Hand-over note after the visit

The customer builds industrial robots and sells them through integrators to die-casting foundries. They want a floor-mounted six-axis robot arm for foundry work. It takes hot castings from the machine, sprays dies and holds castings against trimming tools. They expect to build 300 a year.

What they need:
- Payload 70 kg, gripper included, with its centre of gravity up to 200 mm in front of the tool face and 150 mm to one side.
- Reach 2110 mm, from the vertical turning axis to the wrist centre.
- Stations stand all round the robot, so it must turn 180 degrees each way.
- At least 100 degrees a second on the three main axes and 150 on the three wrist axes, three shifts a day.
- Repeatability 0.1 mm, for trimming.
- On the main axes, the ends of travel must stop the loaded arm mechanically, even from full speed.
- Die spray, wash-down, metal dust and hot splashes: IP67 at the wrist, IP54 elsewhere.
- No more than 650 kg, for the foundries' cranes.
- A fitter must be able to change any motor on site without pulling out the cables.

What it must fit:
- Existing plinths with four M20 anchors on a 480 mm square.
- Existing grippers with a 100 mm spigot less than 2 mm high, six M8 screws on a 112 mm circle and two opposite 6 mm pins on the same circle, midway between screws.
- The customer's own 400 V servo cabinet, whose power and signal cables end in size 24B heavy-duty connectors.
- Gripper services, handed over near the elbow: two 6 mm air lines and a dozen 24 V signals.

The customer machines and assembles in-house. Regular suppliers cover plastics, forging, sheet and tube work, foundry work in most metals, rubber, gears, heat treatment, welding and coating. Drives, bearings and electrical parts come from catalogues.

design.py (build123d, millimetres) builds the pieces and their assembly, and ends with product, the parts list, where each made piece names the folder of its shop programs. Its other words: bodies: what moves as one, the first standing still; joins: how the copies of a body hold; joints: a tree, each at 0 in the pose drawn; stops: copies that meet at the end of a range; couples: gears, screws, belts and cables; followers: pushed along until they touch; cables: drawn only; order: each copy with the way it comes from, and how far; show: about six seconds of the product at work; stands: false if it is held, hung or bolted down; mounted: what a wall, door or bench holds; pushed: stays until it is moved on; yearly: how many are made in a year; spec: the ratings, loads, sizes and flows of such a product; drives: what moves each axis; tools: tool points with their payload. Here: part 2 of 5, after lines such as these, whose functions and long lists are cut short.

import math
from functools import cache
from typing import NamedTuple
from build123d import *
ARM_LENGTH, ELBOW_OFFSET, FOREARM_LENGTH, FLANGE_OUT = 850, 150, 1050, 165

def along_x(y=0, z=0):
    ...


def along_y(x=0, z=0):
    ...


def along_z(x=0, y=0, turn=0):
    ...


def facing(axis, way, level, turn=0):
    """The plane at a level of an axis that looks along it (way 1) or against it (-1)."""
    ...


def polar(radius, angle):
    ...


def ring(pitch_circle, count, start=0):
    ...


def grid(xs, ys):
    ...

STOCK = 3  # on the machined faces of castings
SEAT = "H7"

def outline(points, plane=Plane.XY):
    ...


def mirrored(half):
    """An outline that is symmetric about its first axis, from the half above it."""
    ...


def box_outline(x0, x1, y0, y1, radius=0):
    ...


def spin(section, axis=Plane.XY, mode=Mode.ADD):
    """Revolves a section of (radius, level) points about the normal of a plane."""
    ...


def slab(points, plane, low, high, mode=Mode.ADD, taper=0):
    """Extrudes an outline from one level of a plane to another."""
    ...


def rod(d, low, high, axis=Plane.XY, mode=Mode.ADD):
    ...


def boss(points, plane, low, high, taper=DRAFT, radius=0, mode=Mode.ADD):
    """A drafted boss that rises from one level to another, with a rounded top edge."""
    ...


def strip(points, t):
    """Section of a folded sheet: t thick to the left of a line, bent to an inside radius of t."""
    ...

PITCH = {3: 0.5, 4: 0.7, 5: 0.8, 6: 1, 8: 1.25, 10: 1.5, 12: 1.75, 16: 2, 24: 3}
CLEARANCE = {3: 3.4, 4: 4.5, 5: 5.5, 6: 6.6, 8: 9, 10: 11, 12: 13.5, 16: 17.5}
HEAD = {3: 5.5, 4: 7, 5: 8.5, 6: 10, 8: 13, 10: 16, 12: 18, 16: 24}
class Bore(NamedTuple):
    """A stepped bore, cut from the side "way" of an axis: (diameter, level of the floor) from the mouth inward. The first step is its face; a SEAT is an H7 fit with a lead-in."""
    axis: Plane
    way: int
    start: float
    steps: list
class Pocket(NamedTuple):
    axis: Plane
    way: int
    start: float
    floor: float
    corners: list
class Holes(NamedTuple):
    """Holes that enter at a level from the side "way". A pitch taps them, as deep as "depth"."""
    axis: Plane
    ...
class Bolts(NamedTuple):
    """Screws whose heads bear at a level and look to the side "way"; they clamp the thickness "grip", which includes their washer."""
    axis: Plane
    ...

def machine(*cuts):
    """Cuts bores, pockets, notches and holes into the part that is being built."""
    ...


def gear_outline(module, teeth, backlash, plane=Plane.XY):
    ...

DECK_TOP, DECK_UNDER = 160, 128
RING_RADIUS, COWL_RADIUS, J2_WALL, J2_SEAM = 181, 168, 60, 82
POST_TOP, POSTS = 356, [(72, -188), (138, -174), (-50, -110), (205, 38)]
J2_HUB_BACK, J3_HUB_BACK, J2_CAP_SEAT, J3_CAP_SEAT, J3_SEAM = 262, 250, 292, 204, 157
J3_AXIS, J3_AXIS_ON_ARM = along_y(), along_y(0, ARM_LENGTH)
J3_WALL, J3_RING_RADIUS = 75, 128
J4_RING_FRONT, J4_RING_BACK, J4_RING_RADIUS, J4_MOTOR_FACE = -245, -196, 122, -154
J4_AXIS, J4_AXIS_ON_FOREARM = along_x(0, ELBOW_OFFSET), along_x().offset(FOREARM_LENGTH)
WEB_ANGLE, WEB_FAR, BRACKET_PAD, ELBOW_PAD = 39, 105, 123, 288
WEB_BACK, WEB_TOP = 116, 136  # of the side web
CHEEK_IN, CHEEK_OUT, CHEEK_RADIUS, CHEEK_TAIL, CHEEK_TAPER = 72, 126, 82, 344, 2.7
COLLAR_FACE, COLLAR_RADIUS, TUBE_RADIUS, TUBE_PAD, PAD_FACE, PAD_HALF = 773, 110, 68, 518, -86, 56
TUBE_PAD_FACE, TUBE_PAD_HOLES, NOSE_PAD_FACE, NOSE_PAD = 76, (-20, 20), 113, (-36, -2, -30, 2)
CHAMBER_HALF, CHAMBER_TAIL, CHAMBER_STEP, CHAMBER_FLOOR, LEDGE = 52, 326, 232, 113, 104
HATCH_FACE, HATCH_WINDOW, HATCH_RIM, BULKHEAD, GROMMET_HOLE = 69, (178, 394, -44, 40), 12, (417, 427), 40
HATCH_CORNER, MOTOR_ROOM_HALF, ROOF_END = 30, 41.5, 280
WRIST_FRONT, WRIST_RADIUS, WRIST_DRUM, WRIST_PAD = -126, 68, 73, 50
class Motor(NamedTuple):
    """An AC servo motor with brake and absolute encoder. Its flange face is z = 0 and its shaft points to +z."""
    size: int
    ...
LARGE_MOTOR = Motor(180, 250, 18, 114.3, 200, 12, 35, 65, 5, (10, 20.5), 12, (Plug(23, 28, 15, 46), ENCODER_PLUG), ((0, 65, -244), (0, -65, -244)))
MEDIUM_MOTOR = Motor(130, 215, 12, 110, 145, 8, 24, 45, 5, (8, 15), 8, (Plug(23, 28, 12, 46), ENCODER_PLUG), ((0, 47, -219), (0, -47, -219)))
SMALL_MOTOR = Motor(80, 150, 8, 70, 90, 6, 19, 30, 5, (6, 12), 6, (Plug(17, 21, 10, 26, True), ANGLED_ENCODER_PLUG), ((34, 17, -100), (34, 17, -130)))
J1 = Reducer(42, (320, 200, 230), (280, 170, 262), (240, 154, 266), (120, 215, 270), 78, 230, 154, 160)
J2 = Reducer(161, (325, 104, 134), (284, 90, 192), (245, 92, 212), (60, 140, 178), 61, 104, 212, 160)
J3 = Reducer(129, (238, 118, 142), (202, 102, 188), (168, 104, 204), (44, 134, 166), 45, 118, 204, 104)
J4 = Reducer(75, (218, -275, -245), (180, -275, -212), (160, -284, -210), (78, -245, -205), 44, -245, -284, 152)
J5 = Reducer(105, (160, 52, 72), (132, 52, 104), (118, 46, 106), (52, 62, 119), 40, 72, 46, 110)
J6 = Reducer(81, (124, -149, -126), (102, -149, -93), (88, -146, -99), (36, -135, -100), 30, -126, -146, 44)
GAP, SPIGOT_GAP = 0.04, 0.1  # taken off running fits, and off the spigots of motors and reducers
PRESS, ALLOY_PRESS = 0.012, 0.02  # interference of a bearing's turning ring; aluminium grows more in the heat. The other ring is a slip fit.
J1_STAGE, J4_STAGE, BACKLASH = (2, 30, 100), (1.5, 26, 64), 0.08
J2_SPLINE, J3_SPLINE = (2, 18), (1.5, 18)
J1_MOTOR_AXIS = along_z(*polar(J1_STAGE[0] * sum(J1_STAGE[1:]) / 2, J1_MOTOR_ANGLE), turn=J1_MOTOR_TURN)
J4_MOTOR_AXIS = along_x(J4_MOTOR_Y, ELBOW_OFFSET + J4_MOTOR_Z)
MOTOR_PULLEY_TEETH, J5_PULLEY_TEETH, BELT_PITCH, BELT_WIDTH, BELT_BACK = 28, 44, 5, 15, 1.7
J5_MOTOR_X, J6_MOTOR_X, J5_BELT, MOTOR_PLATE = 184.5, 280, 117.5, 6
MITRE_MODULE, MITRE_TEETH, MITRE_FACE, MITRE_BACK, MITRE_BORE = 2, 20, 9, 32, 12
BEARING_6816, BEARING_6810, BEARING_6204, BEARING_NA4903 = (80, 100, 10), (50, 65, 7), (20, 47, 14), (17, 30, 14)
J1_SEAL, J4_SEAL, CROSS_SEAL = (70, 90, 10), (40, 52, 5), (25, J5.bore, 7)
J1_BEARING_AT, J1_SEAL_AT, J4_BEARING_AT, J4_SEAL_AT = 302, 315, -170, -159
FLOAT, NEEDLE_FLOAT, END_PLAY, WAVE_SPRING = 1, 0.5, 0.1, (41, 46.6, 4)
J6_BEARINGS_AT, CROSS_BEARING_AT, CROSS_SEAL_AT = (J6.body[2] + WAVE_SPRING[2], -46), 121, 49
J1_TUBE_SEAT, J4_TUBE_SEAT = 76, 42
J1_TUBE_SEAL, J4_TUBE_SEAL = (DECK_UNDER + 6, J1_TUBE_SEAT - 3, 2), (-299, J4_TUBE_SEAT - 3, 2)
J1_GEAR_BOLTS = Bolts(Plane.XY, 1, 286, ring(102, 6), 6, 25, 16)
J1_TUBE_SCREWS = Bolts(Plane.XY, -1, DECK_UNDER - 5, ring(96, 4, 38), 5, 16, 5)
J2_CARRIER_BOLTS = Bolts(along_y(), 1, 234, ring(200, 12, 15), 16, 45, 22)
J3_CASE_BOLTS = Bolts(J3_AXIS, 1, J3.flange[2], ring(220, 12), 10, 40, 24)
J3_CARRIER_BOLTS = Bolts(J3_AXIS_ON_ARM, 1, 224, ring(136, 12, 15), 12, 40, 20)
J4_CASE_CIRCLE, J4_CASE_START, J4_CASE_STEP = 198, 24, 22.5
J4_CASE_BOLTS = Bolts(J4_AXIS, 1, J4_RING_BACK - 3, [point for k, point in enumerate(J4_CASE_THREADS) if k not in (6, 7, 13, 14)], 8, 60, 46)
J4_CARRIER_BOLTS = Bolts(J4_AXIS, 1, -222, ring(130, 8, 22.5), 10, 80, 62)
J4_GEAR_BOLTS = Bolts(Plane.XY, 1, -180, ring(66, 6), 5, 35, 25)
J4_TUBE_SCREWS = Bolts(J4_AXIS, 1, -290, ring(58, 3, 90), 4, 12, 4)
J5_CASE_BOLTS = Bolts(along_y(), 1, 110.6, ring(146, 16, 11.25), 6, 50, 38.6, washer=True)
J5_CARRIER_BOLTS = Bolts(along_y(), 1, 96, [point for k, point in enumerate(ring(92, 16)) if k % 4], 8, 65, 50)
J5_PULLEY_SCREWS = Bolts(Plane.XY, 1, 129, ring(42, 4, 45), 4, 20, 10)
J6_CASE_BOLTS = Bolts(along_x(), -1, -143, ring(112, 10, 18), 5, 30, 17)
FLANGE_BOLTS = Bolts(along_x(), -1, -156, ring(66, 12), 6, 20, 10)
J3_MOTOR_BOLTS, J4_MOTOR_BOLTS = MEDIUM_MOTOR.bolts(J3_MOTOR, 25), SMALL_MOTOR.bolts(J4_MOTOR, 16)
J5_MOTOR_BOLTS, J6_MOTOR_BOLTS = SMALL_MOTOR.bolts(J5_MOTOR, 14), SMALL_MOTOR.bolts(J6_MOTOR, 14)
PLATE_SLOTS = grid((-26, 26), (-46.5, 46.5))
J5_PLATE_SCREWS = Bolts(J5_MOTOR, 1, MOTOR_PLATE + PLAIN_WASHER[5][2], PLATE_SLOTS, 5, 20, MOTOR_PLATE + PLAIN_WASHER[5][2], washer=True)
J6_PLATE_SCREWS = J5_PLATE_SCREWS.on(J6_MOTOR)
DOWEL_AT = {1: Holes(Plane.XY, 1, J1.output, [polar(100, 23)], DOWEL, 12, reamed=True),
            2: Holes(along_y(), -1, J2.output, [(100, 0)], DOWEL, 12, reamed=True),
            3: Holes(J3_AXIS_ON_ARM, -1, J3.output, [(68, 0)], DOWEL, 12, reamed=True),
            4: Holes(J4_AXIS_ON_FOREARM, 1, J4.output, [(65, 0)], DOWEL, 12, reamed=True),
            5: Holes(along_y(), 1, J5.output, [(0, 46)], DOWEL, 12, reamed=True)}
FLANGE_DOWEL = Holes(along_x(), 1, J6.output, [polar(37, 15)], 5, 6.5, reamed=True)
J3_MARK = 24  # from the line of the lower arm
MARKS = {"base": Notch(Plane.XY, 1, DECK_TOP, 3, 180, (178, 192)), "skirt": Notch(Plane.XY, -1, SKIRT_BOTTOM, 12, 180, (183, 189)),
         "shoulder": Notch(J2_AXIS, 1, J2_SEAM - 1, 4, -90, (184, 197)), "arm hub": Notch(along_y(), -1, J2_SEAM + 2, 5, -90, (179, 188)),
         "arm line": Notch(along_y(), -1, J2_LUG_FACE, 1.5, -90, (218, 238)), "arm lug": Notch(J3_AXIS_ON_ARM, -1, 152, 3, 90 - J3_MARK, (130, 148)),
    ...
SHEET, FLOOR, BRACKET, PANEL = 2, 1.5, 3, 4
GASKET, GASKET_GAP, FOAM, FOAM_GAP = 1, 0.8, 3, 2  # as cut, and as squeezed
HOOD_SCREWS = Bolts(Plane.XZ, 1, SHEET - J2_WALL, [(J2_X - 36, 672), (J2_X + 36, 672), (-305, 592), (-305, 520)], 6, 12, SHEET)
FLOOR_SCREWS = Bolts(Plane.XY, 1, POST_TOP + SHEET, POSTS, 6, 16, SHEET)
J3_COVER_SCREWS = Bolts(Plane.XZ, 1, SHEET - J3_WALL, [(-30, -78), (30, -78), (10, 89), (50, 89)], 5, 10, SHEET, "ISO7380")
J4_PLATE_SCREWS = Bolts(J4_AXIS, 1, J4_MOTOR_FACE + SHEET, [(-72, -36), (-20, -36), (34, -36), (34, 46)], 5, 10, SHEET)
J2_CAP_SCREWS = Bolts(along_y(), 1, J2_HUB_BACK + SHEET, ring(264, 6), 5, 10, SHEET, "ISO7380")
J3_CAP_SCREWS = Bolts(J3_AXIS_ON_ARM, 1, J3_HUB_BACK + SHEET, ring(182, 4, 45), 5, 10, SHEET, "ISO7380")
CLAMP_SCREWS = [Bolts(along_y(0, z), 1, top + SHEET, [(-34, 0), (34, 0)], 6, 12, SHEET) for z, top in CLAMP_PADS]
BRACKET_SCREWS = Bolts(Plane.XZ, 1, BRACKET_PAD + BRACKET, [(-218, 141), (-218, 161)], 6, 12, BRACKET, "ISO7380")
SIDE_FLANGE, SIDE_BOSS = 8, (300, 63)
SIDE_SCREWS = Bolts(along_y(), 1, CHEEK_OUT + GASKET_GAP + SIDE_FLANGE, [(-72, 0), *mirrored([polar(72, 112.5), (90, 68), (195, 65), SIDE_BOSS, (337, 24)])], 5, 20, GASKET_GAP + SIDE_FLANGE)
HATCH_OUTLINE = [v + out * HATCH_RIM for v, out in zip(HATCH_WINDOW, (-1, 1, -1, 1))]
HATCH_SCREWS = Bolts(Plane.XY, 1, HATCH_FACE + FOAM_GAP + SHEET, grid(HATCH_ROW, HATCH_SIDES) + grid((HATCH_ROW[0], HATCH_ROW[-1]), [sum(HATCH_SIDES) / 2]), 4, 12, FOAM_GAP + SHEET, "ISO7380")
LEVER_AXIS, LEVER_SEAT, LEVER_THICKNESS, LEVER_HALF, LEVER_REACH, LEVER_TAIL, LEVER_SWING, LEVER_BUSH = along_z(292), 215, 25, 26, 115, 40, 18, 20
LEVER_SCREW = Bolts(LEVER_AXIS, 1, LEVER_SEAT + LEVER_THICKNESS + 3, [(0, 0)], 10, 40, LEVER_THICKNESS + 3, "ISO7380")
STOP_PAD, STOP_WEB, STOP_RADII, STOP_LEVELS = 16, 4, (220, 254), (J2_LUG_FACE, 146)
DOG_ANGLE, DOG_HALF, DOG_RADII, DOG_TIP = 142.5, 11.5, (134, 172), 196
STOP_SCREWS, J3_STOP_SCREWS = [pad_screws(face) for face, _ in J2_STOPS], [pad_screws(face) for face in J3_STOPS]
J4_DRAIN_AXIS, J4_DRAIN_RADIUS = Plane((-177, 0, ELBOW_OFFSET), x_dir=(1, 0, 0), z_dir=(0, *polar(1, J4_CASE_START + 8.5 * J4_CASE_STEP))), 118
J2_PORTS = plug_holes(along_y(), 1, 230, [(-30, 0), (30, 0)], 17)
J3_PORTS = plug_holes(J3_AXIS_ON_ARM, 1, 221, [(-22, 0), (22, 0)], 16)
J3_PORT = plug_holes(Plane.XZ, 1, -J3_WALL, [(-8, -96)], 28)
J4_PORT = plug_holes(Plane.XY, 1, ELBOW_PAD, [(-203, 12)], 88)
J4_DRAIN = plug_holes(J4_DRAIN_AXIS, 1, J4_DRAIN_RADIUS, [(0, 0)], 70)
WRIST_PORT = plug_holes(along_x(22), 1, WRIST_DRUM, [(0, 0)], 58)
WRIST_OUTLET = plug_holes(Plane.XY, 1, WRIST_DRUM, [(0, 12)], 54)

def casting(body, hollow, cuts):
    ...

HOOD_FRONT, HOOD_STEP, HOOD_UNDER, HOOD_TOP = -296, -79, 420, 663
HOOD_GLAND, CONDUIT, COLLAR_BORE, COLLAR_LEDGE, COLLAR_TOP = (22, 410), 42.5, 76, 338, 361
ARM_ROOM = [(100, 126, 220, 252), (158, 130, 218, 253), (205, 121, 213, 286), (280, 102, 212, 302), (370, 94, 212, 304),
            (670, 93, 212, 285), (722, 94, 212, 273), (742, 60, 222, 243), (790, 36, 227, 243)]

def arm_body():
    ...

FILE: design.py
@cache
def arm_hollows():
    """The hollow of the arm with both bolt recesses, and the two reducer bells."""
    with BuildPart() as part:
        loft([outline(box_outline(-half, half, near, far, min(22, (far - near) / 2 - 4)), Plane.XY.offset(z)) for z, half, near, far in ARM_ROOM], ruled=True)
        rod(270, J2.output, J2_CARRIER_BOLTS.level + STOCK, along_y(), Mode.SUBTRACT)  # the seat of the bolts stays whole
        spin([(0, 230), (62, 230), (72, 237), (115, 237), (115, 300), (0, 300)], along_y())
        spin([(0, 221), (38, 221), (44, 227), (79, 227), (79, 290), (0, 290)], J3_AXIS_ON_ARM)
        spin([(0, 70), (164, 70), (164, 98), (182, 109), (186, 116), (187, 201), (153, 236), (149, 238), (137, 238), (133, 234), (131, 203), (119.5, 203), (119.5, 209), (72, 209), (62, 214), (0, 214)], along_y())
        spin([(0, 145), (100, 145), (100, 168), (112, 173), (114, 176), (114, 190), (111, 193), (81, 193), (81, 201), (44, 201), (38, 206), (0, 206)], J3_AXIS_ON_ARM)
    return part.part


ARM_CUTS = {
    "inner": [Bore(along_y(), -1, 76, [(372, J2_SEAM + 2), (334, 104)]), Bore(along_y(), -1, 198, [(256, J2.output - 6), (J2.carrier[0], J2.output, SEAT)]), DOWEL_AT[2],
              Bore(J3_AXIS_ON_ARM, -1, 153, [(252, J3_SEAM + 3), (206, J3.output - 8), (J3.carrier[0], J3.output, SEAT)]), DOWEL_AT[3], MARKS["arm hub"], MARKS["arm line"], MARKS["arm lug"]],
    "outer": [Bore(along_y(), 1, 300, [(J2_CAP_SEAT, J2_HUB_BACK), (236, J2_CARRIER_BOLTS.level)]), J2_CARRIER_BOLTS.clear(), J2_CAP_SCREWS.tapped()._replace(depth=13),
              Bore(J3_AXIS_ON_ARM, 1, 295, [(J3_CAP_SEAT, J3_HUB_BACK), (164, J3_CARRIER_BOLTS.level)]), J3_CARRIER_BOLTS.clear(), J3_CAP_SCREWS.tapped()],
    "jig": [*J2_PORTS, *J3_PORTS, *[screws.tapped() for screws in (*CLAMP_SCREWS, *J3_STOP_SCREWS)]],
}


def make_lower_arm():
    return casting(arm_body(), arm_hollows(), ARM_CUTS)


# ---------------------------------------------------------------- elbow
# The slanted front of the elbow: x along the J3 axis, y down the slope
WEB_FACE = Plane((J4_RING_FRONT + 3, 0, 28), x_dir=(0, 1, 0), z_dir=(-polar(1, WEB_ANGLE)[1], 0, -polar(1, WEB_ANGLE)[0]))


@cache
def elbow_body():
    with BuildPart() as part:
        spin([(0, J3_WALL - STOCK), (108, J3_WALL - STOCK), (110, J3_WALL + 2), (J3_RING_RADIUS - 1, J3_WALL + 2, 14), (J3_RING_RADIUS, J3_SEAM + STOCK), (0, J3_SEAM + STOCK)], J3_AXIS)
        spin([(0, J4_RING_FRONT - STOCK), (J4_RING_RADIUS, J4_RING_FRONT - STOCK), (J4_RING_RADIUS, J4_RING_BACK, 8), (86, J4_RING_BACK, 4), (62, -162, 8), (0, -162)], J4_AXIS)
        slab(box_outline(-112, 44, -52, 58, 12), J4_AXIS, -200, J4_MOTOR_FACE + STOCK)
        # Side web, and the front wall that sweeps from the J4 ring to the J3 ring
        slab([(-238, 40), (-90, -86), (-20, 100), (-36, 120), (-130, WEB_TOP, 100), (-238, WEB_TOP)], Plane.XZ, -WEB_BACK, -J3_WALL - 3)
        boss([(WEB_FAR, 0), (-68, 0), (-44, 74, 200), (42, 158, 120), (88, 205), (146, 205), (146, 180, 40), (WEB_FAR + 2, 95, 200)], WEB_FACE, -15, 0, taper=0, radius=4)
        slab([(-66, 30), (WEB_FAR - 2, 30), (WEB_FAR - 2, 100), (-66, 100)], Plane.YZ, J4_RING_FRONT + 2, -226)
        # A haunch carries the web into the motor pad, and runs out along the web in wide fillets
        back, near, lane = J4_MOTOR_FACE - 4, J3_WALL + 3, 90  # the lane of a case bolt stays free
        slab([(20, 92), (lane, 92), (lane, 172), (near, 172), (44, 200), (20, 200)], Plane.YZ, -200, back)
        slab([(-170, 66), (back, 66), (back, near, 11), (-140, near), (-140, lane), (-170, lane)], Plane.XY, 92, WEB_TOP + 6)
        slab([(-170, 172), (back, 172), (-141, WEB_TOP + 4, 40), (-108, WEB_TOP - 8), (-108, 120), (-170, 120)], Plane.XZ, -lane, -near)
        # Pads for user equipment, the air bracket and the grease drain
        boss(box_outline(-222, -166, -24, 24, 8), Plane.XY, 200, ELBOW_PAD, taper=2, radius=3)
        boss(box_outline(-242, -199, 124, 178, 4), Plane.XZ, 108, BRACKET_PAD, taper=3)
        boss(box_outline(-24, 11, -11, 11, 10.9), J4_DRAIN_AXIS, 60, J4_DRAIN_RADIUS, taper=1)
        # Zero block, then root and finger of the J3 stop dog
        slab(box_outline(122, 140, -11, 11, 3), facing(J3_AXIS, 1, 0, 90 - J3_MARK), 122, 146)
        for inner, levels in ((J3_RING_RADIUS - 4, (WEB_FAR, J3_SEAM - 1)), (DOG_RADII[0], (J3_SEAM - 7, DOG_TIP))):
            corners = [(*polar(r / polar(1, DOG_HALF)[0], DOG_ANGLE + side * DOG_HALF), 3) for r, side in ((inner, -1), (DOG_RADII[1], -1), (DOG_RADII[1], 1), (inner, 1))]
            slab(corners, Plane.XZ, -levels[1], -levels[0])
    return part.part


@cache
def elbow_hollows():
    """Cored rooms of the two reducers."""
    with BuildPart() as part:
        spin([(0, 60), (22, 60), (22, 103), (98, 103), (98, J3.seat + STOCK), (117, J3.seat + STOCK), (117, 170), (0, 170)], J3_AXIS)
        rod(40, -220, -140, J4_MOTOR_AXIS)
        spin([(0, -260), (87, -260), (87, -212), (52, -212), (52, -174), (19, -174), (19, -140), (0, -140)], J4_AXIS)
    return part.part


ELBOW_TOOLING = [Holes(Plane.XZ, -1, -WEB_BACK, [(-142, 10), (-185, 24), (-157, 54), (-140, 36)], 9, WEB_BACK - J3_WALL - 3, through=True),
                 Holes(J4_AXIS, 1, J4_RING_BACK, [polar(J4_CASE_CIRCLE / 2, J4_CASE_START + k * J4_CASE_STEP) for k in (1.5, 10.5)], 8, J4_RING_BACK - J4_RING_FRONT + STOCK, through=True)]
# Two of the case bolts lie deep, under the top pad and the motor pad.
J4_BOLT_SEATS = [J4_CASE_BOLTS._replace(points=[point for k, point in enumerate(J4_CASE_BOLTS.points) if (k in (3, 6)) == deep]).sunk(depth) for deep, depth in ((False, 12), (True, 48))]
ELBOW_CUTS = {
    "J3 reducer": [Bore(J3_AXIS, 1, 165, [(262, J3_SEAM), (J3.flange[0] + 2, J3.seat), (J3.body[0], 100, SEAT), (50, 77)]), J3_CASE_BOLTS.tapped(), MARKS["J3 ring"]],
    "J3 motor": [Bore(J3_AXIS, -1, 68, [(222, J3_WALL), (MEDIUM_MOTOR.spigot, J3_WALL + 6, SEAT)]), J3_MOTOR_BOLTS.tapped(), J3_COVER_SCREWS.tapped()],
    "J4 reducer": [Bore(J4_AXIS, -1, -252, [(250, J4_RING_FRONT), (J4.body[0], -209, SEAT), (110, -171), (BEARING_6810[1], J4_BEARING_AT + BEARING_6810[2] + FLOAT, SEAT),
                                            (J4_SEAL[0] + 4, -150)]), J4_CASE_BOLTS.clear()._replace(way=-1, level=J4_RING_FRONT), MARKS["J4 ring"]],
    "J4 motor": [Pocket(J4_AXIS, 1, -146, J4_MOTOR_FACE, box_outline(-116, 48, -56, 62, 10)),
                 Bore(J4_AXIS, 1, -150, [(56, J4_MOTOR_FACE), (J4_SEAL[1], J4_SEAL_AT, SEAT)]),
                 Bore(J4_MOTOR_AXIS, 1, -150, [(74, J4_MOTOR_FACE), (SMALL_MOTOR.spigot, J4_MOTOR_FACE - 4, SEAT), (46, -204)]),
                 J4_MOTOR_BOLTS.tapped(), J4_PLATE_SCREWS.tapped(), *J4_BOLT_SEATS],
    "jig": [*ELBOW_TOOLING, BRACKET_SCREWS.tapped(), Holes(Plane.XZ, 1, BRACKET_PAD, [(-235, 138), (-235, 164)], 5, 8, PITCH[5])],
    "ports": [*J3_PORT, *J4_PORT, *J4_DRAIN],
}


def make_elbow():
    return casting(elbow_body(), elbow_hollows(), ELBOW_CUTS)


# ---------------------------------------------------------------- forearm
def cheek_half(x, inset=0.0):
    return (CHEEK_RADIUS - inset) / math.cos(math.radians(CHEEK_TAPER)) - x * math.tan(math.radians(CHEEK_TAPER))


def cheek_outline(inset=0.0, tail=CHEEK_TAIL):
    """The side cheek, round at the wrist and narrowing toward its tail."""
    r = CHEEK_RADIUS - inset
    return mirrored([(-r, cheek_half(-r, inset), r), (tail, cheek_half(tail, inset), 24)])


def chamber_outline(out=0.0, tail=CHAMBER_TAIL):
    half = CHAMBER_HALF + out
    return mirrored([(-half, half, half), (tail + out, half, 10 + out)])


def motor_pad_outline(inset=0.0):
    return mirrored([(117 + inset, 13 - inset / 3, 14), (151 + inset / 2, PAD_HALF + 3 - inset, 14), (390 - inset / 2, PAD_HALF + 3 - inset, 14), (428 - inset, 13 - inset / 3, 14)])


@cache
def cheek_body():
    with BuildPart() as part:
        slab(cheek_outline(tail=560), Plane.XZ, -140, STOCK - CHEEK_IN)
        boss(cheek_outline(tail=560), Plane.XZ, STOCK - CHEEK_IN, 0, taper=16)
        slab([(-100, CHEEK_IN - STOCK), (96, CHEEK_IN - STOCK, 40), (160, 16, 60), (260, 4), (500, 4), (CHEEK_TAIL, CHEEK_OUT + STOCK), (-100, CHEEK_OUT + STOCK)], Plane.XY, -100, 100, Mode.INTERSECT)
    return part.part

@cache
def forearm_body():
    with BuildPart() as part:
        spin([(0, 300), (TUBE_RADIUS, 300), (TUBE_RADIUS, 545, 1200), (82, 706, 22), (102, 718, 8), (COLLAR_RADIUS - 3, 738), (COLLAR_RADIUS, 739), (COLLAR_RADIUS, COLLAR_FACE + STOCK), (0, COLLAR_FACE + STOCK)], along_x())
        # The tube sweeps over into the cheek.
        loft([along_x(y).offset(x) * Face(Wire.make_circle(r)) for x, y, r in ((128, 80, 36), (180, 44, 60), (245, 13, 67), (300, 0, TUBE_RADIUS))])
        add(cheek_body())
        for side in (1, -1):
            spin([(0, 100), (5, 100), (9, 108), (9, CHEEK_OUT + STOCK), (0, CHEEK_OUT + STOCK)], along_y(SIDE_BOSS[0], side * SIDE_BOSS[1]))
        # Raised housing over the backs of the wrist motors
        boss(motor_pad_outline(), Plane.XZ, -50, -PAD_FACE, taper=1.2, radius=3)
        boss(box_outline(*NOSE_PAD, 6), Plane.YZ, 135, NOSE_PAD_FACE, taper=8, radius=2)
        x0, x1, y0, y1 = HATCH_OUTLINE
        boss(box_outline(x0 - 2, x1 + 2, y0 - 2, y1 + 2, 8), Plane.XY, 40, HATCH_FACE)
        # Pad for user equipment, and the lug of the J4 zero mark
        boss(box_outline(TUBE_PAD - 12, TUBE_PAD + 12, -32, 32, 11.9), Plane.XZ, 52, TUBE_PAD_FACE, taper=3, radius=1.5)
        slab([(704, 70), (716, 138, 8), (746, 138, 6), (762, 100), (762, 70)], Plane.XZ, -9, 9)
    return part.part


@cache
def forearm_hollow():
    """Belt chamber, motor room and the bore of the tube."""
    with BuildPart() as part:
        root = J4.output + FOREARM_LENGTH
        bore, neck = TUBE_RADIUS - 9, GROMMET_HOLE / 2 - STOCK
        spin([(0, 320), (bore, 320), (bore, BULKHEAD[0], 4), (neck, BULKHEAD[0]), (neck, BULKHEAD[1]), (bore, BULKHEAD[1], 4), (bore, 550, 900), (72, 706, 10), (40, root - 30, 10), (18, root - 30),
              (18, root + 20), (0, root + 20)], along_x())
        slab(box_outline(HATCH_WINDOW[1], BULKHEAD[0], -11, 7), Plane.XY, HATCH_FACE - 18, HATCH_FACE, Mode.SUBTRACT)  # keeps the thread of the hatch's rear screw blind
        slab(motor_pad_outline(11), Plane.XZ, -14, -PAD_FACE - 8)
        slab(box_outline(0, ROOF_END, PAD_FACE, CHEEK_IN), Plane.XY, MOTOR_ROOM_HALF, HATCH_FACE, Mode.SUBTRACT)
        slab(box_outline(*HATCH_WINDOW, HATCH_CORNER), Plane.XY, 30, HATCH_FACE + 5)
        slab(mirrored([(139, MOTOR_ROOM_HALF, 10), (CHAMBER_TAIL - 2, MOTOR_ROOM_HALF, 4)]), Plane.XZ, -CHEEK_OUT - 10, 0)
        slab(box_outline(136, CHAMBER_STEP - STOCK, -CHAMBER_HALF + STOCK, CHAMBER_HALF - STOCK, 10), Plane.XZ, -LEDGE - STOCK, -CHAMBER_FLOOR - 6)
        slab(chamber_outline(-STOCK, CHAMBER_STEP), Plane.XZ, -CHAMBER_FLOOR - STOCK, -CHEEK_OUT - 10)
        slab(box_outline(88, 150, -40, 40, 12), Plane.XZ, -CHAMBER_FLOOR - 6, -CHEEK_IN - 10)
        spin([(0, 55), (63, 55), (63, 104), (25, 104), (25, 120), (0, 120)], along_y())
    return part.part


FOREARM_CUTS = {
    "side": [Pocket(along_y(), 1, CHEEK_OUT + 8, CHEEK_OUT, box_outline(-90, 356, -90, 90, 10)), Pocket(along_y(), 1, CHEEK_OUT + 1, CHAMBER_FLOOR, chamber_outline(tail=CHAMBER_STEP)),
             Pocket(along_y(), 1, CHAMBER_FLOOR + 1, LEDGE, box_outline(134, CHAMBER_STEP, -CHAMBER_HALF, CHAMBER_HALF, 10)),
             J5_CASE_BOLTS.sunk(CHEEK_OUT - J5_CASE_BOLTS.level), J5_CASE_BOLTS.clear()._replace(depth=J5_CASE_BOLTS.grip + STOCK),
             SIDE_SCREWS.tapped(), J5_PLATE_SCREWS.tapped(), J6_PLATE_SCREWS.tapped()],
    "wrist": [Bore(along_y(), -1, 64, [(180, CHEEK_IN), (J5.body[0], 107, SEAT), (56, 118)]), MARKS["cheek"]],
    "root": [Bore(J4_AXIS_ON_FOREARM, 1, -270, [(226, COLLAR_FACE - FOREARM_LENGTH), (J4.carrier[0], J4.output, SEAT), (72, -294), (J4_TUBE_SEAT, -318, SEAT)]),
             J4_CARRIER_BOLTS.on(J4_AXIS_ON_FOREARM).tapped(), J4_TUBE_SCREWS.on(J4_AXIS_ON_FOREARM).tapped(), DOWEL_AT[4], MARKS["collar"]],
    "jig": [Holes(Plane.XZ, 1, TUBE_PAD_FACE, grid([TUBE_PAD], TUBE_PAD_HOLES), 6, 7, PITCH[6]), HATCH_SCREWS.tapped()],
    # The seat of the cable grommet, and a weep hole for what runs down the tube as far as the bulkhead
    "bulkhead": [Holes(along_x(), 1, BULKHEAD[1], [(0, 0)], GROMMET_HOLE, BULKHEAD[1] - BULKHEAD[0], through=True),
                 Holes(Plane((BULKHEAD[1] + 7, 0, 0), z_dir=(0, 1, -1)), 1, TUBE_RADIUS + 14, [(0, 0)], 5, 24, through=True)],
}


def make_forearm():
    return casting(forearm_body(), forearm_hollow(), FOREARM_CUTS)


SIDE_SEAT, SIDE_TOP = CHEEK_OUT + GASKET_GAP, 173


def side_flange(low, high):
    slab(cheek_outline(), along_y(), low, high)
    for side in (1, -1):
        rod(18, low, high, along_y(SIDE_BOSS[0], side * SIDE_BOSS[1]))


@cache
def side_cover_body():
    with BuildPart() as part:
        boss(cheek_outline(), along_y(), SIDE_SEAT - 2, SIDE_SCREWS.level, taper=3)
        for side in (1, -1):
            spin([(0, SIDE_SEAT - 2), (9, SIDE_SEAT - 2), (8.5, SIDE_SCREWS.level), (0, SIDE_SCREWS.level)], along_y(SIDE_BOSS[0], side * SIDE_BOSS[1]))
        boss(chamber_outline(6), along_y(), SIDE_SCREWS.level - 2, SIDE_TOP, taper=8, radius=9)
    return part.part


@cache
def side_cover_hollow():
    with BuildPart() as part:
        boss(chamber_outline(2.5), along_y(), SIDE_SEAT - 2, SIDE_TOP - 5, taper=8, radius=5)
    return part.part


SIDE_COVER_CUTS = {"seat": [Pocket(along_y(), -1, SIDE_SEAT - 6, SIDE_SEAT, box_outline(-90, 352, -90, 90, 10)),
                            SIDE_SCREWS.clear()._replace(way=-1, level=SIDE_SEAT, depth=SIDE_FLANGE)]}


def make_side_cover():
    return casting(side_cover_body(), side_cover_hollow(), SIDE_COVER_CUTS)


def make_side_gasket():
    with BuildPart() as part:
        side_flange(CHEEK_OUT, CHEEK_OUT + GASKET)
        slab(chamber_outline(), along_y(), CHEEK_OUT, CHEEK_OUT + GASKET, Mode.SUBTRACT)
        machine(SIDE_SCREWS.clear())
    return part.part


def make_hatch():
    return plate(box_outline(*HATCH_OUTLINE, 6), Plane.XY, HATCH_SCREWS.level - SHEET, HATCH_SCREWS.level, HATCH_SCREWS.clear())


def make_hatch_gasket():
    """Closed-cell EPDM foam."""
    with BuildPart() as part:
        slab(box_outline(*HATCH_OUTLINE, 6), Plane.XY, HATCH_FACE, HATCH_FACE + FOAM)
        slab(box_outline(*HATCH_WINDOW, HATCH_CORNER), Plane.XY, HATCH_FACE, HATCH_FACE + FOAM, Mode.SUBTRACT)
        machine(HATCH_SCREWS.clear())
    return part.part


# ---------------------------------------------------------------- wrist
@cache
def wrist_body():
    with BuildPart() as part:
        spin([(0, WRIST_FRONT - STOCK), (WRIST_RADIUS - 2, WRIST_FRONT - STOCK), (WRIST_RADIUS, -120), (WRIST_RADIUS, 0), (0, 0)], along_x())
        spin([(0, -70), (WRIST_DRUM - 1.4, -70), (WRIST_DRUM, 0), (WRIST_DRUM - 0.8, 38, 16), (66, WRIST_PAD + STOCK), (0, WRIST_PAD + STOCK)], along_y())
        # The open side is cut back, and dished round the boss of the J6 shaft.
        slab([(-94, -72), (-28, -24, 60), (90, -12), (90, -90), (-94, -90)], Plane.XY, -90, 90, Mode.SUBTRACT)
        for inset, floor in ((0, 9), (7, 2)):
            boss(mirrored([(inset - 81, 24 - inset / 2, 18 - inset), (inset / 2 - 28, 66 - inset, 70 - inset), (66 - inset, 66 - inset, 64 - inset)]), Plane.XZ, 80, floor, taper=1, radius=3, mode=Mode.SUBTRACT)
        spin([(0, -88), (30, -88), (30, 11, 4), (29, 13), (0, 13.5)], along_x())
        boss(box_outline(0, 31, -28, 28, 6), Plane.XZ, 0, 11, taper=3, radius=2)
        for side in (1, -1):
            boss(box_outline(-112, -74, -18, 6, 11.9), Plane.XY, side * 60, side * (WRIST_RADIUS + 3), taper=10)
    return part.part


@cache
def wrist_hollow():
    """Cored room of the J6 reducer and the mitre gears."""
    with BuildPart() as part:
        spin([(0, -140), (48, -140), (48, -96), (19, -96), (19, 0), (0, 0)], along_x())
        rod(38, -2, 75, along_y())
    return part.part


WRIST_CUTS = {
    "J5": [Bore(along_y(), 1, 74, [(172, WRIST_PAD), (J5.carrier[0], J5.output, SEAT), (BEARING_6204[1], MITRE_BACK - END_PLAY, SEAT), (44, -4)]), J5_CARRIER_BOLTS.tapped(), DOWEL_AT[5], MARKS["drum"]],
    "J6": [Bore(along_x(), -1, -134, [(140, WRIST_FRONT), (J6.body[0], J6.body[2] + FLOAT, SEAT), (BEARING_6204[1], -MITRE_BACK, SEAT), (44, 2)]), J6_CASE_BOLTS.tapped(), MARKS["nose"]],
    "jig": [*WRIST_PORT, *WRIST_OUTLET, *[Holes(Plane.XY, side, side * (WRIST_RADIUS + 3), [(-86, -6)], 5, 7, PITCH[5]) for side in (1, -1)]],
}


def make_wrist():
    return casting(wrist_body(), wrist_hollow(), WRIST_CUTS)


# ---------------------------------------------------------------- gears, shafts and pulleys
def chamfered(section, size=0.5):
    """A section of (radius, level) points with its outside corners broken."""
    area = sum(a[0] * b[1] - b[0] * a[1] for a, b in zip(section, section[1:] + section[:1]))
    out = []
    for before, here, after in zip(section[-1:] + section, section, section[1:] + section[:1]):
        a, b = Vector(*here) - Vector(*before), Vector(*after) - Vector(*here)
        small_hole = here[0] < 7 and (a.Y + b.Y) * area < 0
        square = here[0] > 0 and not small_hole and abs(a.dot(b)) < 1e-9 and a.cross(b).Z * area > 0 and min(a.length, b.length) > 2 * size
        out += [tuple(Vector(*here) + way.normalized() * size)[:2] for way in (-a, b)] if square else [here]
    return out


def tube(bore, outside, low, high):
    return [(bore / 2, low), (outside / 2, low), (outside / 2, high), (bore / 2, high)]


def tip_radius(module, teeth):
    return module * (teeth + 2) / 2


def cut_teeth(module, teeth, low, high, turn=0):
    with BuildSketch(along_z(turn=turn).offset(low)) as gaps:
        Circle(tip_radius(module, teeth) + 1)
        add(gear_outline(module, teeth, BACKLASH), mode=Mode.SUBTRACT)
    extrude(gaps.sketch, high - low, mode=Mode.SUBTRACT)


def cut_keyway(key, low, high):
    """DIN 6885 keyway in a hub, on +x."""
    slab(box_outline(0, key[1] + 0.3, -key[0] / 2, key[0] / 2), Plane.XY, low, high, Mode.SUBTRACT)


class Hub(NamedTuple):
    """A toothed hub on a motor shaft, drawn in the motor's frame and held by a key and an end screw."""
    motor: Motor
    outside: list  # (radius, level) from the shaft's shoulder outward
    inside: list
    module: float
    teeth: int
    band: tuple
    screw: Bolts

    @property
    def section(self):
        return chamfered(self.outside + self.inside[::-1])

    @property
    def keyway(self):
        return self.inside[0][1], self.inside[1][1]


def blind_bore(motor, end, sunk=0):
    """The shaft's bore with chip room behind the keyway, then the hole of the end screw."""
    r, room, hole, floor = motor.shaft / 2, motor.key[1] + 1, CLEARANCE[motor.tap] / 2, motor.shaft_end + 2
    tail = [(hole, end - sunk), (HEAD[motor.tap] / 2 + 1, end - sunk), (HEAD[motor.tap] / 2 + 1, end)] if sunk else [(hole, end)]
    return [(r, motor.shoulder), (r, floor - 4), (room, floor - 4), (room, floor), (hole, floor), *tail]


J1_PINION = Hub(LARGE_MOTOR, [(27, 5), (27, 66), (tip_radius(*J1_STAGE[:2]), 66), (tip_radius(*J1_STAGE[:2]), 92)], blind_bore(LARGE_MOTOR, 92, 13),
                *J1_STAGE[:2], (66, 92), LARGE_MOTOR.end_screw(79, 35))
J2_SHAFT = Hub(LARGE_MOTOR, [(26, 5), (26, 72), (15, 72), (15, 94), (tip_radius(*J2_SPLINE), 94), (tip_radius(*J2_SPLINE), 116)], blind_bore(LARGE_MOTOR, 116),
               *J2_SPLINE, (94, 116), LARGE_MOTOR.end_screw(116, 70))
J3_SHAFT = Hub(MEDIUM_MOTOR, [(20, 5), (20, 52), (11, 52), (11, 71), (tip_radius(*J3_SPLINE), 71), (tip_radius(*J3_SPLINE), 89)], blind_bore(MEDIUM_MOTOR, 89),
               *J3_SPLINE, (71, 89), MEDIUM_MOTOR.end_screw(89, 60))
HUB_END, WASHER = SMALL_MOTOR.shaft_end + 1, 5
SMALL_BORE = [(SMALL_MOTOR.shaft / 2, SMALL_MOTOR.shoulder), (SMALL_MOTOR.shaft / 2, HUB_END)]
SMALL_END_SCREW = SMALL_MOTOR.end_screw(HUB_END + WASHER, 16, "ISO7380")
J4_PINION = Hub(SMALL_MOTOR, [(17, SMALL_MOTOR.shoulder), (17, 16), (tip_radius(*J4_STAGE[:2]), 16), (tip_radius(*J4_STAGE[:2]), HUB_END)], SMALL_BORE, *J4_STAGE[:2], (16, HUB_END), SMALL_END_SCREW)


def toothed_hub(hub):
    with BuildPart() as part:
        spin(hub.section)
        cut_teeth(hub.module, hub.teeth, *hub.band)
        cut_keyway(hub.motor.key, *hub.keyway)
    return part.part


def make_j1_pinion():
    return toothed_hub(J1_PINION)


def make_j2_input_shaft():
    return toothed_hub(J2_SHAFT)


def make_j3_input_shaft():
    return toothed_hub(J3_SHAFT)


def make_j4_pinion():
    return toothed_hub(J4_PINION)


def centre_gear_section(reducer, stage, band, bearing, bearing_at, bore):
    """A wheel that is centred over the reducer's input sleeve and runs in a bearing on its other side."""
    seat, sleeve, tip, journal = reducer.input[2], reducer.input[0] / 2, tip_radius(stage[0], stage[2]), (bearing[0] + PRESS) / 2
    return chamfered([(sleeve + 5, seat - 3), (sleeve + 5, band[0]), (tip, band[0]), (tip, band[1]), (journal + 2, band[1]), (journal + 2, bearing_at), (journal, bearing_at),
                      (journal, bearing_at + bearing[2]), (bore / 2, bearing_at + bearing[2]), (bore / 2, seat), (sleeve, seat), (sleeve, seat - 3)])


J1_GEAR_BAND, J4_GEAR_BAND = (272, 294), (-184, -173)
J1_GEAR = centre_gear_section(J1, J1_STAGE, J1_GEAR_BAND, BEARING_6816, J1_BEARING_AT, 73)
J4_GEAR = centre_gear_section(J4, J4_STAGE, J4_GEAR_BAND, BEARING_6810, J4_BEARING_AT, 43)
J1_GEAR_HOLES = [J1_GEAR_BOLTS.sunk(J1_GEAR_BAND[1] - J1_GEAR_BOLTS.level), J1_GEAR_BOLTS.clear()]
J4_GEAR_HOLES = [J4_GEAR_BOLTS.sunk(J4_GEAR_BAND[1] - J4_GEAR_BOLTS.level), J4_GEAR_BOLTS.clear()]


def make_j1_centre_gear():
    with BuildPart() as part:
        spin(J1_GEAR)
        cut_teeth(J1_STAGE[0], J1_STAGE[2], *J1_GEAR_BAND)
        machine(*J1_GEAR_HOLES)
    return part.part


def make_j4_centre_gear():
    with BuildPart() as part:
        spin(J4_GEAR)
        cut_teeth(J4_STAGE[0], J4_STAGE[2], *J4_GEAR_BAND)
        machine(*J4_GEAR_HOLES)
    return part.part


def turned(section, *cuts):
    with BuildPart() as part:
        spin(section)
        machine(*cuts)
    return part.part


def sealed_spigot(seal, start, end):
    """The side of a spigot with the groove of its O-ring, which is squeezed by a quarter."""
    level, bore, cord = seal
    r, half = bore / 2 + 0.75 * cord - GAP, math.copysign(0.8 * cord, end - start)
    return [(r, start), (r, level - half), (bore / 2, level - half), (bore / 2, level + half), (r, level + half), (r, end)]


J1_TUBE_TRACK, J4_TUBE_TRACK, J1_TUBE_BORE, J4_TUBE_BORE = (DECK_UNDER + 12, 330), (-290, -152), 62, 34
TUBE_ENDS = {1: (J1_TUBE_SCREWS.level, J1_TUBE_TRACK[1]), 4: (-304, J4_TUBE_TRACK[1])}
J1_TUBE = chamfered([(54, TUBE_ENDS[1][0]), (54, DECK_UNDER), *sealed_spigot(J1_TUBE_SEAL, DECK_UNDER, J1_TUBE_TRACK[0]), *[(J1_SEAL[0] / 2, level) for level in J1_TUBE_TRACK],
                     (J1_TUBE_BORE / 2, J1_TUBE_TRACK[1]), (J1_TUBE_BORE / 2, TUBE_ENDS[1][0])], 1)
J4_TUBE = chamfered([*sealed_spigot(J4_TUBE_SEAL, TUBE_ENDS[4][0], -294), (35.5, -294), (35.5, J4_TUBE_TRACK[0]), *[(J4_SEAL[0] / 2, level) for level in J4_TUBE_TRACK],
                     (J4_TUBE_BORE / 2, J4_TUBE_TRACK[1]), (J4_TUBE_BORE / 2, TUBE_ENDS[4][0])], 1)


def make_j1_cable_tube():
    return turned(J1_TUBE, J1_TUBE_SCREWS.clear())


def make_j4_cable_tube():
    return turned(J4_TUBE, J4_TUBE_SCREWS.local.clear())


def tube_liner(bore, wall, ends):
    """A plastic sleeve, half as long as a cable tube. One is pressed into each end as far as its flange, so that the leads touch no metal."""
    seat, inside, length = (bore + 0.1) / 2, bore / 2 - wall, (ends[1] - ends[0] - 1) / 2
    return chamfered([(seat, -length), (seat, 0), (bore / 2 + wall, 0), (bore / 2 + wall, wall), (inside, wall), (inside, -length)], 0.3 * wall)


J1_LINER, J4_LINER = tube_liner(J1_TUBE_BORE, 3, TUBE_ENDS[1]), tube_liner(J4_TUBE_BORE, 2, TUBE_ENDS[4])


def make_j1_tube_liner():
    return turned(J1_LINER)


def make_j4_tube_liner():
    return turned(J4_LINER)


def pulley_radius(teeth):
    """Outside radius of an HTD 5M pulley."""
    return teeth * BELT_PITCH / (2 * math.pi) - 0.57


def pulley_outline(teeth):
    """HTD 5M grooves: 2.2 deep, with flanks that open outward, a 1.6 radius at the root and 0.45 at the tips."""
    tip = pulley_radius(teeth)
    groove = mirrored([(tip - 2.2, 1.55, 1.6), (math.sqrt(tip ** 2 - 1.8 ** 2), 1.8, 0.45)])
    return [(*tuple(Vector(x, y).rotate(Axis.Z, 360 * k / teeth))[:2], radius) for k in range(teeth) for x, y, radius in groove[2:] + groove[:2]]


RIM, FLANGE_RIM, PULLEY_FLANGE, TEETH_FROM = pulley_radius(MOTOR_PULLEY_TEETH), 24, 1.5, J5_BELT - LEDGE - 1
CROSS_END, CROSS_KEY, GEAR_KEY = 17, (5, 10.5), (4, 7.5)
NEEDLE_RING = CROSS_BEARING_AT + NEEDLE_FLOAT, CROSS_BEARING_AT + BEARING_NA4903[2] - NEEDLE_FLOAT  # the outer one, which is the narrower
J5_PULLEY_LEVELS, PULLEY_SEAT = (J5.input[2] - 3, NEEDLE_RING[1]), (BEARING_NA4903[1] - ALLOY_PRESS) / 2
J5_PULLEY_BORE = [(PULLEY_SEAT, NEEDLE_RING[1]), (PULLEY_SEAT, NEEDLE_RING[0]), (13, NEEDLE_RING[0]), (13, J5.input[2]), (J5.input[0] / 2, J5.input[2]), (J5.input[0] / 2, J5_PULLEY_LEVELS[0])]
J5_PULLEY_HOLES = [J5_PULLEY_SCREWS.sunk(J5_PULLEY_LEVELS[1] - J5_PULLEY_SCREWS.level), J5_PULLEY_SCREWS.clear()]
BEARING_SPACER = CHEEK_OUT + TEETH_FROM - PULLEY_FLANGE - CROSS_BEARING_AT - BEARING_NA4903[2]


def make_motor_pulley():
    """Bought; its two flanges guide the belt."""
    with BuildPart() as part:
        slab(pulley_outline(MOTOR_PULLEY_TEETH), Plane.XY, TEETH_FROM, HUB_END - PULLEY_FLANGE)
        for low in (TEETH_FROM - PULLEY_FLANGE, HUB_END - PULLEY_FLANGE):
            rod(2 * FLANGE_RIM, low, low + PULLEY_FLANGE)
        rod(32, SMALL_MOTOR.shoulder, TEETH_FROM)
        rod(SMALL_MOTOR.shaft, 0, HUB_END, mode=Mode.SUBTRACT)
        cut_keyway(SMALL_MOTOR.key, 0, HUB_END)
    return part.part


def make_j6_pulley():
    """Bought. It has no flanges, so that the belt, once it is round the motor's pulley, slides on from the side."""
    with BuildPart() as part:
        slab(pulley_outline(MOTOR_PULLEY_TEETH), Plane.XY, TEETH_FROM - PULLEY_FLANGE, HUB_END)
        rod(CROSS_END, 0, HUB_END, mode=Mode.SUBTRACT)
        cut_keyway(CROSS_KEY, 0, HUB_END)
    return part.part


def make_j5_pulley():
    """Cut from toothed bar; the motor's pulley guides the belt."""
    with BuildPart() as part:
        slab(pulley_outline(J5_PULLEY_TEETH), Plane.XY, *J5_PULLEY_LEVELS)
        spin([*J5_PULLEY_BORE, *[(0, level) for level in J5_PULLEY_LEVELS]], mode=Mode.SUBTRACT)
        machine(*J5_PULLEY_HOLES)
    return part.part


def make_shaft_washer():
    """Clamps a pulley or the J4 pinion against the shoulder of its shaft."""
    return turned(tube(CLEARANCE[6], 28, HUB_END, HUB_END + WASHER))


# The wrist shafts are drawn along z, with the wrist centre at z = 0.
JOURNAL, GEAR_SEAT, END_SEAT = (BEARING_6204[0] + PRESS) / 2, (MITRE_BORE - GAP / 2) / 2, (CROSS_END - GAP / 2) / 2
GEAR_NOSE, KEY_LENGTH = 16, 12
CROSS_TOP, CROSS_TRACK = CHEEK_OUT + SMALL_MOTOR.shaft_end, (J5.output, J5.output + 12)
CROSS_SHAFT = chamfered([(0, GEAR_NOSE), (GEAR_SEAT, GEAR_NOSE), (GEAR_SEAT, MITRE_BACK), (JOURNAL, MITRE_BACK), (JOURNAL, J5.output), *[(CROSS_SEAL[0] / 2, level) for level in CROSS_TRACK],
                         (10, CROSS_TRACK[1]), (10, CROSS_BEARING_AT), (END_SEAT, CROSS_BEARING_AT), (END_SEAT, CROSS_TOP), (0, CROSS_TOP)])
CROSS_THREAD = SMALL_MOTOR.shaft_thread._replace(level=CROSS_TOP)
CROSS_KEYS = [(GEAR_KEY, GEAR_NOSE + 8), (CROSS_KEY, CROSS_TOP - 9)]
J6_DRIVE_END, J6_DRIVE_KEY = 15, (5, 9.5)
J6_SHAFT = chamfered([(0, GEAR_NOSE), (GEAR_SEAT, GEAR_NOSE), (GEAR_SEAT, MITRE_BACK), (JOURNAL, MITRE_BACK), (JOURNAL, -J6_BEARINGS_AT[1]), (12.5, -J6_BEARINGS_AT[1]),
                      (12.5, -J6_BEARINGS_AT[0] - BEARING_6204[2]), (JOURNAL, -J6_BEARINGS_AT[0] - BEARING_6204[2]), (JOURNAL, -J6_BEARINGS_AT[0]), (J6_DRIVE_END / 2, -J6_BEARINGS_AT[0]), (J6_DRIVE_END / 2, 122), (0, 122)])
J6_SHAFT_KEYS = [(GEAR_KEY, GEAR_NOSE + 8), (J6_DRIVE_KEY, 112)]


def key_outline(key, middle):
    return box_outline(-key[0] / 2, key[0] / 2, middle - KEY_LENGTH / 2, middle + KEY_LENGTH / 2, key[0] / 2)


def keyseats(keys):
    return [Pocket(Plane.YZ, 1, key[1], key[1] - key[0], key_outline(key, middle)) for key, middle in keys]


def make_cross_shaft():
    return turned(CROSS_SHAFT, CROSS_THREAD, *keyseats(CROSS_KEYS))


def make_j6_shaft():
    return turned(J6_SHAFT, *keyseats(J6_SHAFT_KEYS))


def make_bearing_spacer():
    return turned(tube(CROSS_END + 0.4, 21.8, 0, BEARING_SPACER))


# Tool flange, drawn along z: a 100 H7 and a 35 H7 recess, six M8 threads and two 6 H7 dowel holes on a 112 pitch circle
FLANGE_BACK = -151
FLANGE = chamfered([(63, -FLANGE_OUT), (63, FLANGE_BACK), (42, FLANGE_BACK), (42, J6.output), (J6.bore / 2 - GAP, J6.output), (J6.bore / 2 - GAP, J6.output + 4), (0, J6.output + 4),
                    (0, -153), (17.5, -153), (17.5, -FLANGE_OUT + 2), (50, -FLANGE_OUT + 2), (50, -FLANGE_OUT)], 0.8)
FLANGE_HOLES = [FLANGE_BOLTS.local.sunk(7), FLANGE_BOLTS.local.clear(), Holes(Plane.XY, -1, -FLANGE_OUT, ring(112, 6, 30), 8, FLANGE_OUT + FLANGE_BACK, PITCH[8], through=True),
                Holes(Plane.XY, -1, -FLANGE_OUT, ring(112, 2, 120), 6, FLANGE_OUT + FLANGE_BACK, through=True, reamed=True), MARKS["flange"]]


def make_tool_flange():
    return turned(FLANGE, *FLANGE_HOLES, FLANGE_DOWEL.local)


STOP_OUTLINE = box_outline(-17.5, 17.5, -22, 22)
STOP_HOLES = [STOP_SCREWS[0].local.sunk(STOP_PAD - STOP_WEB), STOP_SCREWS[0].local.clear()]


def make_stop_pad():
    with BuildPart() as part:
        slab(STOP_OUTLINE, Plane.XY, -STOP_PAD, 0)
        machine(*STOP_HOLES)
    return part.part


def make_stop_lever():
    """It is loose on its bush, so that the cheeks take the blow. Its nose is so full that it bends only at their edge."""
    corners = mirrored([(-LEVER_REACH, 7, 3), (-88, 17, 40), (-42, LEVER_HALF, 20), (LEVER_TAIL, LEVER_HALF, 3)])
    return plate(corners, Plane.XY, 0, LEVER_THICKNESS, hole(Plane.XY, 1, LEVER_THICKNESS, (0, 0), LEVER_BUSH + 1, LEVER_THICKNESS))


LEVER_PIVOT = chamfered([(LEVER_BUSH / 2, 0), (LEVER_BUSH / 2, LEVER_THICKNESS + 0.5), (14, LEVER_THICKNESS + 0.5), (14, LEVER_SCREW.grip), (CLEARANCE[10] / 2, LEVER_SCREW.grip), (CLEARANCE[10] / 2, 0)])


def make_lever_bush():
    return turned(LEVER_PIVOT)


PLATE_THREADS = J5_MOTOR_BOLTS.local.tapped(MOTOR_PLATE)


def make_motor_plate():
    with BuildPart() as part:
        with BuildSketch():
            RectangleRounded(88, 2 * CHAMBER_HALF - 0.6, 12)
            Circle(SMALL_MOTOR.spigot / 2 + 0.15, mode=Mode.SUBTRACT)
            with Locations(*PLATE_SLOTS):  # the slots set the belt's tension
                SlotCenterToCenter(4, CLEARANCE[5], mode=Mode.SUBTRACT)
        extrude(amount=MOTOR_PLATE)
        machine(PLATE_THREADS)
    return part.part


# ---------------------------------------------------------------- sheet covers
def plate(points, plane, low, high, *cuts):
    with BuildPart() as part:
        slab(points, plane, low, high)
        machine(*cuts)
    return part.part


def hole(axis, way, level, point, d, depth=SHEET):
    return Holes(axis, way, level, [point], d, depth, through=True)


HOOD_FACE, HOOD_REAR, HOOD_FAR, HOOD_BACK, HOOD_EAVE = -205, 235, 62, J2_WALL - SHEET, HOOD_TOP - SHEET
HOOD_PLAN = [(HOOD_FRONT, HOOD_FACE), (116, HOOD_FACE), (HOOD_REAR, -140), (HOOD_REAR, HOOD_FAR)]
HOOD_NOSE = [(HOOD_FRONT, 471), (-244, HOOD_UNDER), (HOOD_STEP, HOOD_UNDER), (HOOD_STEP, POST_TOP)]
NUT = {3: (5.5, 2.4), 4: (7, 3.2), 5: (8, 4.7)}  # ISO 4032: across flats, height
HOOD_REAR_SCREWS = Bolts(Plane.YZ, 1, HOOD_REAR, [(44, 410), (44, 520), (44, 630)], 5, 10, 2 * SHEET, "ISO7380")
GLAND_HOLE = 50.5

def make_hood_side():
    with BuildPart() as part:
        slab(strip(HOOD_PLAN, SHEET), Plane.XY, POST_TOP, HOOD_EAVE)
        slab([*HOOD_NOSE, (HOOD_FRONT, POST_TOP)], Plane.XZ, 0, 300, Mode.SUBTRACT)
        machine(HOOD_REAR_SCREWS.clear())
    return part.part


def make_hood_nose():
    with BuildPart() as part:
        slab(strip([(HOOD_FRONT, HOOD_EAVE), *HOOD_NOSE], SHEET), Plane.XZ, -HOOD_BACK, -HOOD_FACE - SHEET)
    return part.part


def make_hood_top():
    corners = [(*HOOD_PLAN[0], 0), (*HOOD_PLAN[1], 2 * SHEET), (*HOOD_PLAN[2], 2 * SHEET), HOOD_PLAN[3], (-14, HOOD_FAR), (-14, HOOD_BACK), (HOOD_FRONT, HOOD_BACK)]
    return plate(corners, Plane.XY, HOOD_EAVE, HOOD_TOP)


def make_hood_tab():
    return plate([(-10, -11), (10, -11), (10, 11, 8), (-10, 11, 8)], Plane.XY, -SHEET, 0, hole(Plane.XY, 1, 0, (0, 0), CLEARANCE[HOOD_SCREWS.d]))


def make_hood_floor():
    """Floor of the J1 motor's housing, with its far wall and the tab for the hood bent up."""
    inside, top = HOOD_REAR - SHEET, POST_TOP + SHEET
    with BuildPart() as part:
        slab([(HOOD_STEP + 3, HOOD_FACE + 3), (115, HOOD_FACE + 3), (inside - 1, -138), (inside - 1, HOOD_FAR - 7), (HOOD_STEP + 3, HOOD_FAR - 7)], Plane.XY, POST_TOP, top)
        slab(strip([(40, POST_TOP), (HOOD_FAR, POST_TOP), (HOOD_FAR, HOOD_EAVE - 1)], SHEET), Plane.YZ, -14, inside - 5)
        slab(strip([(inside, 32), (inside, HOOD_FAR), (200, HOOD_FAR)], SHEET), Plane.XY, 385, 650)
        slab(box_outline(-93, 93, -93, 93, 30), J1_MOTOR_AXIS, POST_TOP, top, Mode.SUBTRACT)
        rod(96, POST_TOP, top, mode=Mode.SUBTRACT)  # wide enough that the harness never touches its edge
        machine(FLOOR_SCREWS.clear(), HOOD_REAR_SCREWS.clear(), hole(along_y(*HOOD_GLAND), 1, HOOD_FAR, (0, 0), GLAND_HOLE))
    return part.part


J3_HALF, J3_LOW, J3_HIGH, J3_END, J3_FOOT = 92, -68, 79, -168, J3_WALL - SHEET
J4_LOW, J4_HIGH, J4_SIDE, J4_FAR, J4_END, J4_FRONT = 102, 219, -164, 72, 4, J4_MOTOR_FACE + SHEET
PLAY = 0.5  # between covers that come apart
DUCT = box_outline(-86, -6, J4_FAR - 160, J4_FAR, 4)
WINDOW_X, WINDOW_Y = (-80, -12), (-82, 22)  # of the cables' way through the duct


def make_j3_cover_top():
    """Its slot lies under the duct and is open at the foot, so that the cover slides off past the cables."""
    with BuildPart() as part:
        slab(strip([(J3_HALF, J3_HIGH), (-J3_HALF, J3_HIGH), (-J3_HALF, J3_LOW + SHEET)], SHEET), Plane.XZ, -J3_FOOT, -J3_END - SHEET)
        slab(box_outline(*WINDOW_X, WINDOW_Y[0], J3_WALL + 10, 8), Plane.XY, J3_HIGH - SHEET, J3_HIGH, Mode.SUBTRACT)
    return part.part


def make_j3_cover_bottom():
    return plate(strip([(-J3_HALF, J3_LOW), (J3_HALF, J3_LOW), (J3_HALF, J3_HIGH - SHEET)], SHEET), Plane.XZ, -J3_FOOT, -J3_END - SHEET)


def make_j3_cover_end():
    return plate(box_outline(-J3_HALF, J3_HALF, J3_LOW, J3_HIGH, SHEET), Plane.XZ, -J3_END - SHEET, -J3_END)


def make_j3_cover_foot():
    inside, low, high, ear = J3_HALF - 6, J3_LOW + SHEET, J3_HIGH - SHEET, DUCT[1][0] + 3
    corners = [(-J3_HALF, J3_LOW), (-56, -87, 5), (56, -87, 5), (J3_HALF, J3_LOW), (J3_HALF, J3_HIGH), (62, 98, 5), (ear, 98, 5), (ear, high), (inside, high, 3), (inside, low, 3),
               (-inside, low, 3), (-inside, J3_HIGH), (-J3_HALF, J3_HIGH)]
    return plate(corners, Plane.XZ, -J3_WALL, -J3_FOOT, J3_COVER_SCREWS.clear())


def make_cable_duct():
    """A length of 160 x 80 x 2 box tube between the two elbow covers."""
    with BuildPart() as part:
        slab(DUCT, Plane.XY, J3_HIGH + PLAY, J4_LOW)
        slab(box_outline(DUCT[0][0] + SHEET, DUCT[1][0] - SHEET, DUCT[0][1] + SHEET, DUCT[2][1] - SHEET, SHEET), Plane.XY, J3_HIGH, J4_LOW, Mode.SUBTRACT)
    return part.part


DUCT_SCREWS = Bolts(Plane.XY, -1, J4_LOW - SHEET, [(-105, -40), (-105, -74)], 4, 8, 2 * SHEET, "ISO7380")


def make_duct_flange():
    return plate([(DUCT[0][0], -84), (DUCT[0][0], -20), (-116, -20, 4), (-116, -84, 4)], Plane.XY, J4_LOW - SHEET, J4_LOW, DUCT_SCREWS.clear())


J4_SECTION = [(J4_FAR, J4_HIGH), (J4_SIDE, J4_HIGH), (J4_SIDE, 136), (-112, J4_LOW)]
J4_SLOPE = Plane((0, *[(a + b) / 2 for a, b in zip(*J4_SECTION[2:])]), x_dir=(1, 0, 0), z_dir=(0, J4_SECTION[3][1] - J4_SECTION[2][1], J4_SECTION[2][0] - J4_SECTION[3][0]))
J4_SLOPE_SCREWS = Bolts(J4_SLOPE, 1, 0, [(J4_FRONT + 14, -11), (J4_FRONT + 14, 11)], 4, 8, 2 * SHEET, "ISO7380")
J4_TOP_SCREWS = Bolts(Plane.XY, 1, J4_HIGH, [(J4_FRONT + 14, 0), (J4_FRONT + 14, 30)], 4, 8, 2 * SHEET, "ISO7380")
J4_END_SCREW = Bolts(Plane.YZ, 1, J4_END, [(J4_FAR - 16, 160)], 4, 8, 2 * SHEET, "ISO7380")
ELBOW_GLAND = (-105, 182)
USER_SOCKET, AIR_UNIONS = (-145, 156), [(-143, 202), (-122, 193)]  # a plug 28 across passes outside the air bracket
SOCKET_SCREWS = Bolts(along_x(*USER_SOCKET), -1, J4_MOTOR_FACE - 3, grid((-13, 13), (-13, 13)), 3, 8, 3 + SHEET)


def make_j4_cover_top():
    return plate(strip(J4_SECTION, SHEET), Plane.YZ, J4_FRONT + PLAY, J4_END - SHEET, J4_SLOPE_SCREWS.clear(), J4_TOP_SCREWS.clear())
